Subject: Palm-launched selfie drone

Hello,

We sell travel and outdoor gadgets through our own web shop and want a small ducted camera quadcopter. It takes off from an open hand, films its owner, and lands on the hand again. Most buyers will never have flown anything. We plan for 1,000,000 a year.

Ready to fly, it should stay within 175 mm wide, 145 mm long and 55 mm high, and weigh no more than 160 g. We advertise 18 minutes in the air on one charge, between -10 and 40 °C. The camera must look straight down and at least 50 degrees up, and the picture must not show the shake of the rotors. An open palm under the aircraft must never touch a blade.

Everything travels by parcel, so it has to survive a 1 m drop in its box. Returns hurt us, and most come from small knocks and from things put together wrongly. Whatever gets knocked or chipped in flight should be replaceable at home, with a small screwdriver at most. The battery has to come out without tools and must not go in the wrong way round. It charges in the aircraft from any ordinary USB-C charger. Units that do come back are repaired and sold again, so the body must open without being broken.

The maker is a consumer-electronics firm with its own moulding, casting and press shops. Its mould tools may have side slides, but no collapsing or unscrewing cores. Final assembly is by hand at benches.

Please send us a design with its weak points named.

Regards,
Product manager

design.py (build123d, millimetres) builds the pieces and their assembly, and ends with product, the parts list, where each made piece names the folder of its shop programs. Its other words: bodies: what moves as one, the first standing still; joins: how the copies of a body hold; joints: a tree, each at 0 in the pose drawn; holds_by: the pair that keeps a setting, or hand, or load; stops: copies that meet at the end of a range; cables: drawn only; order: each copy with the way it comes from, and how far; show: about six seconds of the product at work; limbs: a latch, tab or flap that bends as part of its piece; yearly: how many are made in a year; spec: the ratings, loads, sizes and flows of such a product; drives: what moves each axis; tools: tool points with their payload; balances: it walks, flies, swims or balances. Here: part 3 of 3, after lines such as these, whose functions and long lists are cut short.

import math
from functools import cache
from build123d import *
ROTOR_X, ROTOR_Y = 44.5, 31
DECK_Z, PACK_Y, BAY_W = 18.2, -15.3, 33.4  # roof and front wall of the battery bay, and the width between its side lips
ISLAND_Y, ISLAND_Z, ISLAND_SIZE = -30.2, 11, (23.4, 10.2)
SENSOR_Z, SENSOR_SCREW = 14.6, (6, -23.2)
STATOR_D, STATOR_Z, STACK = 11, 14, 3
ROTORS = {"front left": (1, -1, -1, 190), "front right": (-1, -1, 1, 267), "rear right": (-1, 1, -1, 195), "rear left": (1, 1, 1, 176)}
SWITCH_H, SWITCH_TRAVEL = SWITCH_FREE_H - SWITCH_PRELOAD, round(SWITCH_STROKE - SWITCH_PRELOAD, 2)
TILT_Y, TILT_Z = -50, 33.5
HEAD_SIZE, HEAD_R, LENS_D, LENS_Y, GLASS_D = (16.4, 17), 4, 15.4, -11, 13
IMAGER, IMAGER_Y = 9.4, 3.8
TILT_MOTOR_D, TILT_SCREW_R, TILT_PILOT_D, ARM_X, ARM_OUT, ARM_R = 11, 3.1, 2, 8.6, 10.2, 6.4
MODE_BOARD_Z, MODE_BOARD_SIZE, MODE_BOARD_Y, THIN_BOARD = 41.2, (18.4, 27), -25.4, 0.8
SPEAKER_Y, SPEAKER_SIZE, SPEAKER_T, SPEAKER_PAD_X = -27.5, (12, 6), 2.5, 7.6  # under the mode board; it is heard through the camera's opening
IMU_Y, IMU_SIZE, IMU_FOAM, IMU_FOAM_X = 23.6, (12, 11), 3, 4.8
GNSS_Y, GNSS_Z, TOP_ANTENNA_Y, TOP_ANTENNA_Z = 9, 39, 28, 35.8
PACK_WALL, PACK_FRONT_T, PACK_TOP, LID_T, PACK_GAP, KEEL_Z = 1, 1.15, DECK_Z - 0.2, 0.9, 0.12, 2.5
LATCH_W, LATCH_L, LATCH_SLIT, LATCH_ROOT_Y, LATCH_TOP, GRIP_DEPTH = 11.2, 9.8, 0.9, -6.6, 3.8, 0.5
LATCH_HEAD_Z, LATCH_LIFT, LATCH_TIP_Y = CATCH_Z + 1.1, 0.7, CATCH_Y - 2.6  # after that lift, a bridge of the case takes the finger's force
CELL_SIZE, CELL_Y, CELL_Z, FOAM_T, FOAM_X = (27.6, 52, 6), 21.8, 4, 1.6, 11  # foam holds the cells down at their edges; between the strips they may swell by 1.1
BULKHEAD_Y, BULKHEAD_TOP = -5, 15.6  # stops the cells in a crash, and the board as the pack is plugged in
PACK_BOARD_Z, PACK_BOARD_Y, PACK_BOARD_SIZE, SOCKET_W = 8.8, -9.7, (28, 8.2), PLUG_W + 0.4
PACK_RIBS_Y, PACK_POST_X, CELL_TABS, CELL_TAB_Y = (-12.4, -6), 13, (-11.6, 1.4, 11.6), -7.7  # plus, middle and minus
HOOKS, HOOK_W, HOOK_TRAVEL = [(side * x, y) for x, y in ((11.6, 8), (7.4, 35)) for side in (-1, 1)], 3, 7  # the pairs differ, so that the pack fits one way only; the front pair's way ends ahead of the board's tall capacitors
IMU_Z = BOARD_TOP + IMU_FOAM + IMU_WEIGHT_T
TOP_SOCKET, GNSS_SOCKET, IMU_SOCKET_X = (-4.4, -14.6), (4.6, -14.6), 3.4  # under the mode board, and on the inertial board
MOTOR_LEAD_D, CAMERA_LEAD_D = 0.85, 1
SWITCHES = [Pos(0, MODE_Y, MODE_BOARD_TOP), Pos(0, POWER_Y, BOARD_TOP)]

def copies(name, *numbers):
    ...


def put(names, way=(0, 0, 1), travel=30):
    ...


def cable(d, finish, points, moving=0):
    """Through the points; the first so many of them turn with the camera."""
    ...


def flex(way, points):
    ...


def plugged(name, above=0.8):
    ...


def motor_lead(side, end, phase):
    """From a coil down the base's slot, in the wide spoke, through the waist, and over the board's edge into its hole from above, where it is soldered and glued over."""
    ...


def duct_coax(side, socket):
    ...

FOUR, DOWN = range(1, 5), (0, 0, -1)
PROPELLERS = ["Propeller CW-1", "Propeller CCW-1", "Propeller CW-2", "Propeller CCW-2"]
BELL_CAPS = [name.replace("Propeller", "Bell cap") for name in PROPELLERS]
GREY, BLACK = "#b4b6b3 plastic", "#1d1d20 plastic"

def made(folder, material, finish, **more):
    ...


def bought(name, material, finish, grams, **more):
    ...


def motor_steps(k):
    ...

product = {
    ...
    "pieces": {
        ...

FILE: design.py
        "Speaker": bought("micro speaker 12 x 6 x 2.5, 8 ohm 0.7 W, with leads and a self-adhesive back", "plastic", "black plastic", 0.5),
        "Downward sensor": bought("downward sensor module: positioning camera and infrared time of flight, 3.3 V 0.2 W", "plastic", "#3a3c40 plastic", 0.9),
        "Satellite receiver": bought("GNSS receiver with a 12 x 12 ceramic patch antenna and a three-axis compass, 3.3 V 0.1 W", "ceramic", "#c9a98a plastic", 3),
        "Duct antenna": bought("flexible antenna 2.4 and 5.8 GHz, 13 x 3, self-adhesive", "plastic", "black plastic", 0.02),
        "Top antenna": bought("flexible antenna 2.4 and 5.8 GHz, 16 x 6, self-adhesive", "plastic", "black plastic", 0.04),
        "Battery case": made("battery_case", "PC-ABS V0", GREY, set=True),
        "Battery lid": made("battery_lid", "PC-ABS V0", GREY),
        "Cell": bought("lithium-ion pouch cell 3.65 V 1.435 Ah 5.25 Wh, 10 C lasting and 15 C for 10 s", "lithium-ion", "aluminium", 17.8),
        "Cell foam": made("cell_foam", "foam", "dark grey foam"),
        "Pack board": made("pack_board", "FR4", "black"),
        "Battery socket": bought("blade battery socket, 8 ways at 2 mm, 7 A a way", "plastic", "black plastic", 0.65),
    },
    "bodies": {
        "frame": ["Frame-1"],
        **{f"{name} rotor": [BELL_CAPS[k - 1], *(f"{piece}-{k}" for piece in ("Motor shaft", "Shaft shim", "Shaft retainer", "Flux ring", "Rotor magnet ring")), PROPELLERS[k - 1],
                             *copies("Propeller screw", 2 * k - 1, 2 * k), *copies("Motor bearing inner ring", 2 * k - 1, 2 * k)] for k, name in enumerate(ROTORS, 1)},
        "camera": ["Camera back-1", "Camera front-1", "Camera module-1", "Lens glass-1", "Tilt motor rotor-1", "Idle bearing outer ring-1"],
        "mode button": ["Mode button-1", "Switch plunger-1"],
        "power button": ["Power button-1", "Switch plunger-2"],
    },
    "joins": [
        *[[guard, "Frame-1", "snap"] for guard in copies("Propeller guard", 1, 2)],
        ["Upper shell-1", "Frame-1", "glue"],  # round the ducts; the fuselage is screwed
        ["Battery case-1", "Frame-1", "snap"],
        ["Battery lid-1", "Battery case-1", "weld"],  # ultrasonic: ridges on the case's rim melt, until the lid lies on it
        *[[piece, "Frame-1", "glue"] for piece in copies("Infrared window", 1, 2) + copies("Lead cover", *FOUR) + copies("Duct antenna", 1, 2)],
        *[[piece, "Upper shell-1", "glue"] for piece in ("Mode panel-1", "Satellite receiver-1", "Top antenna-1")],
        *[[f"{a}-{k}", f"{b}-{k}", how] for k in FOUR for a, b, how in (
            ("Motor stator", "Motor base", "glue"), ("Rotor magnet ring", "Flux ring", "glue"), ("Shaft retainer", "Motor shaft", "snap"))],
        *[[f"{piece}-{k}", cap, how] for k, cap in enumerate(BELL_CAPS, 1) for piece, how in (("Motor shaft", "press"), ("Flux ring", "glue"))],
        # A push fit, size on size; it is the balls that keep an inner ring in its place
        *[[f"Motor bearing inner ring-{n}", f"Motor shaft-{(n + 1) // 2}", "press"] for n in range(1, 9)],
        *[[f"Motor bearing outer ring-{n}", f"Motor base-{(n + 1) // 2}", "glue"] for n in range(1, 9)],
        *[[piece, "Camera back-1", "glue"] for piece in ("Camera front-1", "Camera module-1", "Tilt motor rotor-1", "Idle bearing outer ring-1")],
        ["Lens glass-1", "Camera front-1", "glue"],
        ["Idle bearing inner ring-1", "Idle pivot-1", "press"],
        ["Idle pivot-1", "Gimbal yoke-1", "glue"],
        *[[piece, "Main board-1", "solder"] for piece in ("Processor-1", "Shield can-1", "USB-C socket-1", "Battery plug-1", "Switch body-2")],
        ["Switch body-1", "Mode board-1", "solder"],
        ["Speaker-1", "Mode board-1", "glue"],
        ["Battery socket-1", "Pack board-1", "solder"],
        *[[piece, "Heat sink-1", "glue"] for piece in ("Thermal pad-1", *copies("Driver pad", 1, 2))],
        *[[foam, piece, "glue"] for foam in copies("Inertial foam", 1, 2) for piece in ("Main board-1", "Inertial weight-1")],
        ["Inertial board-1", "Inertial weight-1", "glue"],
        ["Cell-1", "Battery case-1", "glue"],
        ["Cell-2", "Cell-1", "glue"],
        *[[foam, "Cell-2", "glue"] for foam in copies("Cell foam", 1, 2)],
        ["Pack board-1", "Battery case-1", "glue"],
    ],
    "joints": [
        *[{"name": f"{name} rotor", "type": "hinge", "on": "frame", "moves": f"{name} rotor", "at": [side * ROTOR_X, end * ROTOR_Y, STATOR_Z + STACK / 2], "axis": [0, 0, 1]}
          for name, (side, end, _, _) in ROTORS.items()],
        {"name": "camera tilt", "type": "hinge", "on": "frame", "moves": "camera", "at": [0, TILT_Y, TILT_Z], "axis": [-1, 0, 0], "range": [-90, 60]},  # as controlled; the yoke stops it further on
        *[{"name": f"{name} button", "type": "slide", "on": "frame", "moves": f"{name} button", "at": list(place.position), "axis": [0, 0, -1],
           "range": [0, SWITCH_TRAVEL], "holds_by": [f"Switch body-{k}", f"Switch plunger-{k}"]} for k, (name, place) in enumerate(zip(("mode", "power"), SWITCHES), 1)],
    ],
    "stops": [stop for k, (name, skin) in enumerate((("Mode", "Mode panel-1"), ("Power", "Upper shell-1")), 1) for stop in (
        {"joint": f"{name.lower()} button", "at": 0, "between": [f"{name} button-1", skin]},
        {"joint": f"{name.lower()} button", "at": SWITCH_TRAVEL, "between": [f"Switch plunger-{k}", f"Switch body-{k}"]})],
    "limbs": [{"name": "battery latch", "of": "Battery case-1", "box": [[-LATCH_W / 2 - 0.3, LATCH_TIP_Y - 1, KEEL_Z - 1], [LATCH_W / 2 + 0.3, LATCH_ROOT_Y, LATCH_HEAD_Z + LATCH_LIFT / 2]],
               "at": [0, LATCH_ROOT_Y, KEEL_Z + 0.9], "axis": [-1, 0, 0], "range": [0, round(math.degrees(LATCH_LIFT / (LATCH_ROOT_Y - PACK_Y - 0.3)), 1)]}],
    "drives": [
        *[{"joint": f"{name} rotor", "by": [f"Motor stator-{k}", f"Rotor magnet ring-{k}"], "rated": 0.003, "peak": 0.005, "speed": 42000 * 6} for k, name in enumerate(ROTORS, 1)],
        {"joint": "camera tilt", "by": ["Tilt motor stator-1", "Tilt motor rotor-1"], "rated": 0.0015, "peak": 0.003, "speed": 100},
    ],
    "tools": [{"on": "Lens glass-1", "at": [0, TILT_Y + LENS_Y + 0.3, TILT_Z], "payload_kg": 0}],
    # Rails: pack, two cells, 7.3 V (8.6 charged), 4.8 A mean and 18 A peak, through its 25 A fuse, its protection FETs and three 7 A blades a pole to the main board;
    #   its gauge balances the cells, reports each one, and opens the FETs over 21 A, or when the cells are hot;
    #   motor rail behind the power switch's P-FETs, which the power button or a USB supply turns on and a long press drops; 3.3 V 3 A from it, and for the processor
    #   0.9 V 3 A, 1.1 V and 1.8 V, which stay off while it only charges; 5 V 3 A from USB-C into the two-cell charger, which the flight controller sets to 8.6 V.
    # Rotor motors: an 8 A three-phase driver each, three leads each in the wide spokes; rotor position from the phase currents, no encoder or brake.
    #   A propeller takes about 2 mN m (1.7 A) in hover, and the peak torque (4.2 A) at twice that thrust; the top speed is reached only when the air unloads it.
    # Tilt motor and its Hall sensors: a fifth driver and two analogue inputs, by the tilt flex. Camera: processor, by the bundle through the idle pivot.
    # Inertial board (the gyro on a bus of its own) and downward sensor: a flex each. Three antennas: a coaxial lead each.
    # Mode button, lamps and speaker: top flex, which also serves the satellite receiver and its compass, by a short flex from the mode board.
    "cables": [
        *[motor_lead(side, end, phase) for side, end, _, _ in ROTORS.values() for phase in range(3)],
        cable(CAMERA_LEAD_D, "black rubber", [(-IMAGER / 2, TILT_Y, TILT_Z), (-10, TILT_Y, TILT_Z), (-12.6, TILT_Y - 1.2, TILT_Z - 1.2), (-13.2, TILT_Y - 3.4, 29.4),
                                              (-11.6, TILT_Y - 3.6, 26.4), (-9.7, TILT_Y - 0.4, 25.9), (-9.4, -44.6, 25.8), (-8.6, -40, 24.4), (-4.4, -37.4, 23.6), (-0.6, -35, 24),
                                              (-1.2, -30.6, 24.8), plugged("camera", 1.3)], moving=1),
        *flex((0, 0.8, 0.6), [(ARM_X - 0.2, TILT_Y, TILT_Z - TILT_MOTOR_D / 2 + 0.3), (ARM_X - 0.1, TILT_Y + 0.4, 26.6), (9.3, TILT_Y + 2.6, 25.8), (9.3, -42, 25), (7, -38.4, 23.8),
                              (2.6, -35.4, 23.6), (3.8, -30.6, 24.6), plugged("tilt")]),
        *flex((1, 0, 0), [(-4, ISLAND_Y - 1, SENSOR_Z + THIN_BOARD), (-4.4, -34.6, 17), (-5.4, -36.6, 19.6), (-6.6, -33.6, 22), (-7.6, -30.6, 24.2), plugged("downward")]),
        *flex((0, 1, 0), [(IMU_SOCKET_X, IMU_Y, IMU_Z + THIN_BOARD + 0.8), (7, IMU_Y, 31), (10.4, IMU_Y, 30.4), (12.6, IMU_Y, 27), plugged("inertial")]),
        *flex((1, 0, 0), [(4, GNSS_Y - 6.6, GNSS_Z - 3.6), (4.2, -1.6, 34.6), (4.4, -6, 38.4), (4.5, -10, 38.6), (*GNSS_SOCKET, MODE_BOARD_Z - 0.8)]),
        # The only two leads of the upper shell lie in long loops: they are plugged in with the shell held 55 over its seat
        *flex((1, 0, 0), [(*TOP_SOCKET, MODE_BOARD_Z - 0.8), (-7, -8, 38.6), (-9.6, 4, 36.4), (-9.8, 22, 34), (-9.4, 38, 31.6), (-8.6, 44, 29.6), (-8.8, 40, 27.6), (-10.2, 30, 27),
                          plugged("top")]),
        *[cable(0.4, "black rubber", [(side * x, SPEAKER_Y, MODE_BOARD_Z - z) for x, z in ((SPEAKER_SIZE[0] / 2, 1.6), (SPEAKER_PAD_X - 0.4, 1.3), (SPEAKER_PAD_X, 0))]) for side in (-1, 1)],
        duct_coax(1, "left antenna"), duct_coax(-1, "right antenna"),
        cable(0.8, "grey rubber", [(3, TOP_ANTENNA_Y, TOP_ANTENNA_Z - 0.6), (8.4, 21, 35), (9.4, 10, 36.4), (10.4, 2, 36), (11.6, -1, 33.4), (12, 3, 31.4), (12.4, 16, 31.8),
                                   (12.4, 28, 31.4), (11.6, 35, 27.6), plugged("top antenna", 1)]),
        *[cable(0.3, "nickel", [(x, CELL_Y - CELL_SIZE[1] / 2 + 0.1, z), (x, BULKHEAD_Y + 0.6, 10.8), (x, BULKHEAD_Y - 1, 10.8), (x, CELL_TAB_Y, PACK_BOARD_Z + THIN_BOARD)]) for x, z in (
            (CELL_TABS[0], 12.7), (CELL_TABS[1] - 0.7, 12.7), (CELL_TABS[1] + 0.7, 8.6), (CELL_TABS[2], 8.6))],
    ],
    "order": [
        put("Frame-1"), put(copies("Infrared window", 1, 2)), put("Downward sensor-1"), put(copies("Sensor screw", 1, 2)), put(copies("Duct antenna", 1, 2)),
        *[step for k in FOUR for step in ({"group": f"motor {k}", "steps": motor_steps(k)}, put(f"@motor {k}"))],
        put(copies("Motor screw", *range(1, 13)), DOWN), put(copies("Lead cover", *FOUR), DOWN),
        {"group": "main board", "steps": [put("Main board-1"), put(["Processor-1", "Shield can-1", "USB-C socket-1"]), put(["Switch body-2", "Switch plunger-2"]),
                                          put("Battery plug-1", DOWN), put(copies("Inertial foam", 1, 2)), put("Inertial weight-1"), put("Inertial board-1")]},
        put("@main board"),
        {"group": "heat sink", "steps": [put("Heat sink-1"), put(["Thermal pad-1", *copies("Driver pad", 1, 2)], DOWN)]}, put("@heat sink"), put(copies("Board screw", 1, 2, 3)),
        {"group": "gimbal", "steps": [
            put("Gimbal yoke-1"),
            {"group": "camera", "steps": [put("Camera back-1"), put("Camera module-1", (0, -1, 0)),
                                          put(["Tilt motor rotor-1", "Tilt motor stator-1"], (1, 0, 0)), put("Camera front-1", (0, -1, 0)), put("Lens glass-1", (0, -1, 0))]},
            put("@camera"),
            # The collar lies flat on the press's anvil, and a sleeve pushes on the inner ring alone
            {"group": "idle pivot", "steps": [put("Idle pivot-1"), put(["Idle bearing outer ring-1", "Idle bearing inner ring-1"], (1, 0, 0))]},
            put("@idle pivot", (-1, 0, 0)), put(copies("Tilt motor screw", 1, 2), (1, 0, 0)), put(copies("Gimbal damper", *FOUR), DOWN), put("Gimbal bracket-1", DOWN)]},
        put("@gimbal"), put(copies("Bracket screw", 1, 2)),
        {"group": "top", "steps": [
            put("Upper shell-1"), put("Mode button-1"), put("Mode panel-1"),
            {"group": "mode board", "steps": [put("Mode board-1"), put(["Switch body-1", "Switch plunger-1"]), put("Speaker-1", DOWN)]}, put("@mode board", DOWN),
            put(copies("Mode board screw", 1, 2), DOWN), put(["Power button-1", "Satellite receiver-1", "Top antenna-1"], DOWN)]},
        put("@top", travel=55), put(copies("Shell screw", *FOUR), DOWN),
        put(PROPELLERS), put(copies("Propeller screw", *range(1, 9))), put(copies("Propeller guard", 1, 2)),
        {"group": "battery", "steps": [
            put("Battery case-1"), put("Cell-1"), put("Cell-2"), put(copies("Cell foam", 1, 2)),
            {"group": "pack board", "steps": [put("Pack board-1"), put("Battery socket-1")]}, put("@pack board"), put("Battery lid-1")]},
        {"put": ["@battery"], "path": [[0, HOOK_TRAVEL, 0], [0, 0, -30]]},
    ],
    "show": [
        {"move": {"power button": SWITCH_TRAVEL}, "seconds": 0.3}, {"move": {"power button": 0, "mode button": SWITCH_TRAVEL}, "seconds": 0.3},
        *[{"move": {"mode button": 0, "camera tilt": tilt, **{f"{name} rotor": sense * 360 * turns for name, (_, _, sense, _) in ROTORS.items()}}, "seconds": seconds, "steady": True}
          for tilt, turns, seconds in ((0, 2, 1), (60, 6, 1.2), (-90, 13, 2), (0, 17, 1.2))],
    ],
    "spec": {"size": [157, 130, 48.5], "grams": 135, "volts": 7.3, "watts": 35, "run_hours": 0.3, "celsius": [-10, 40], "rpm": 30000},
}
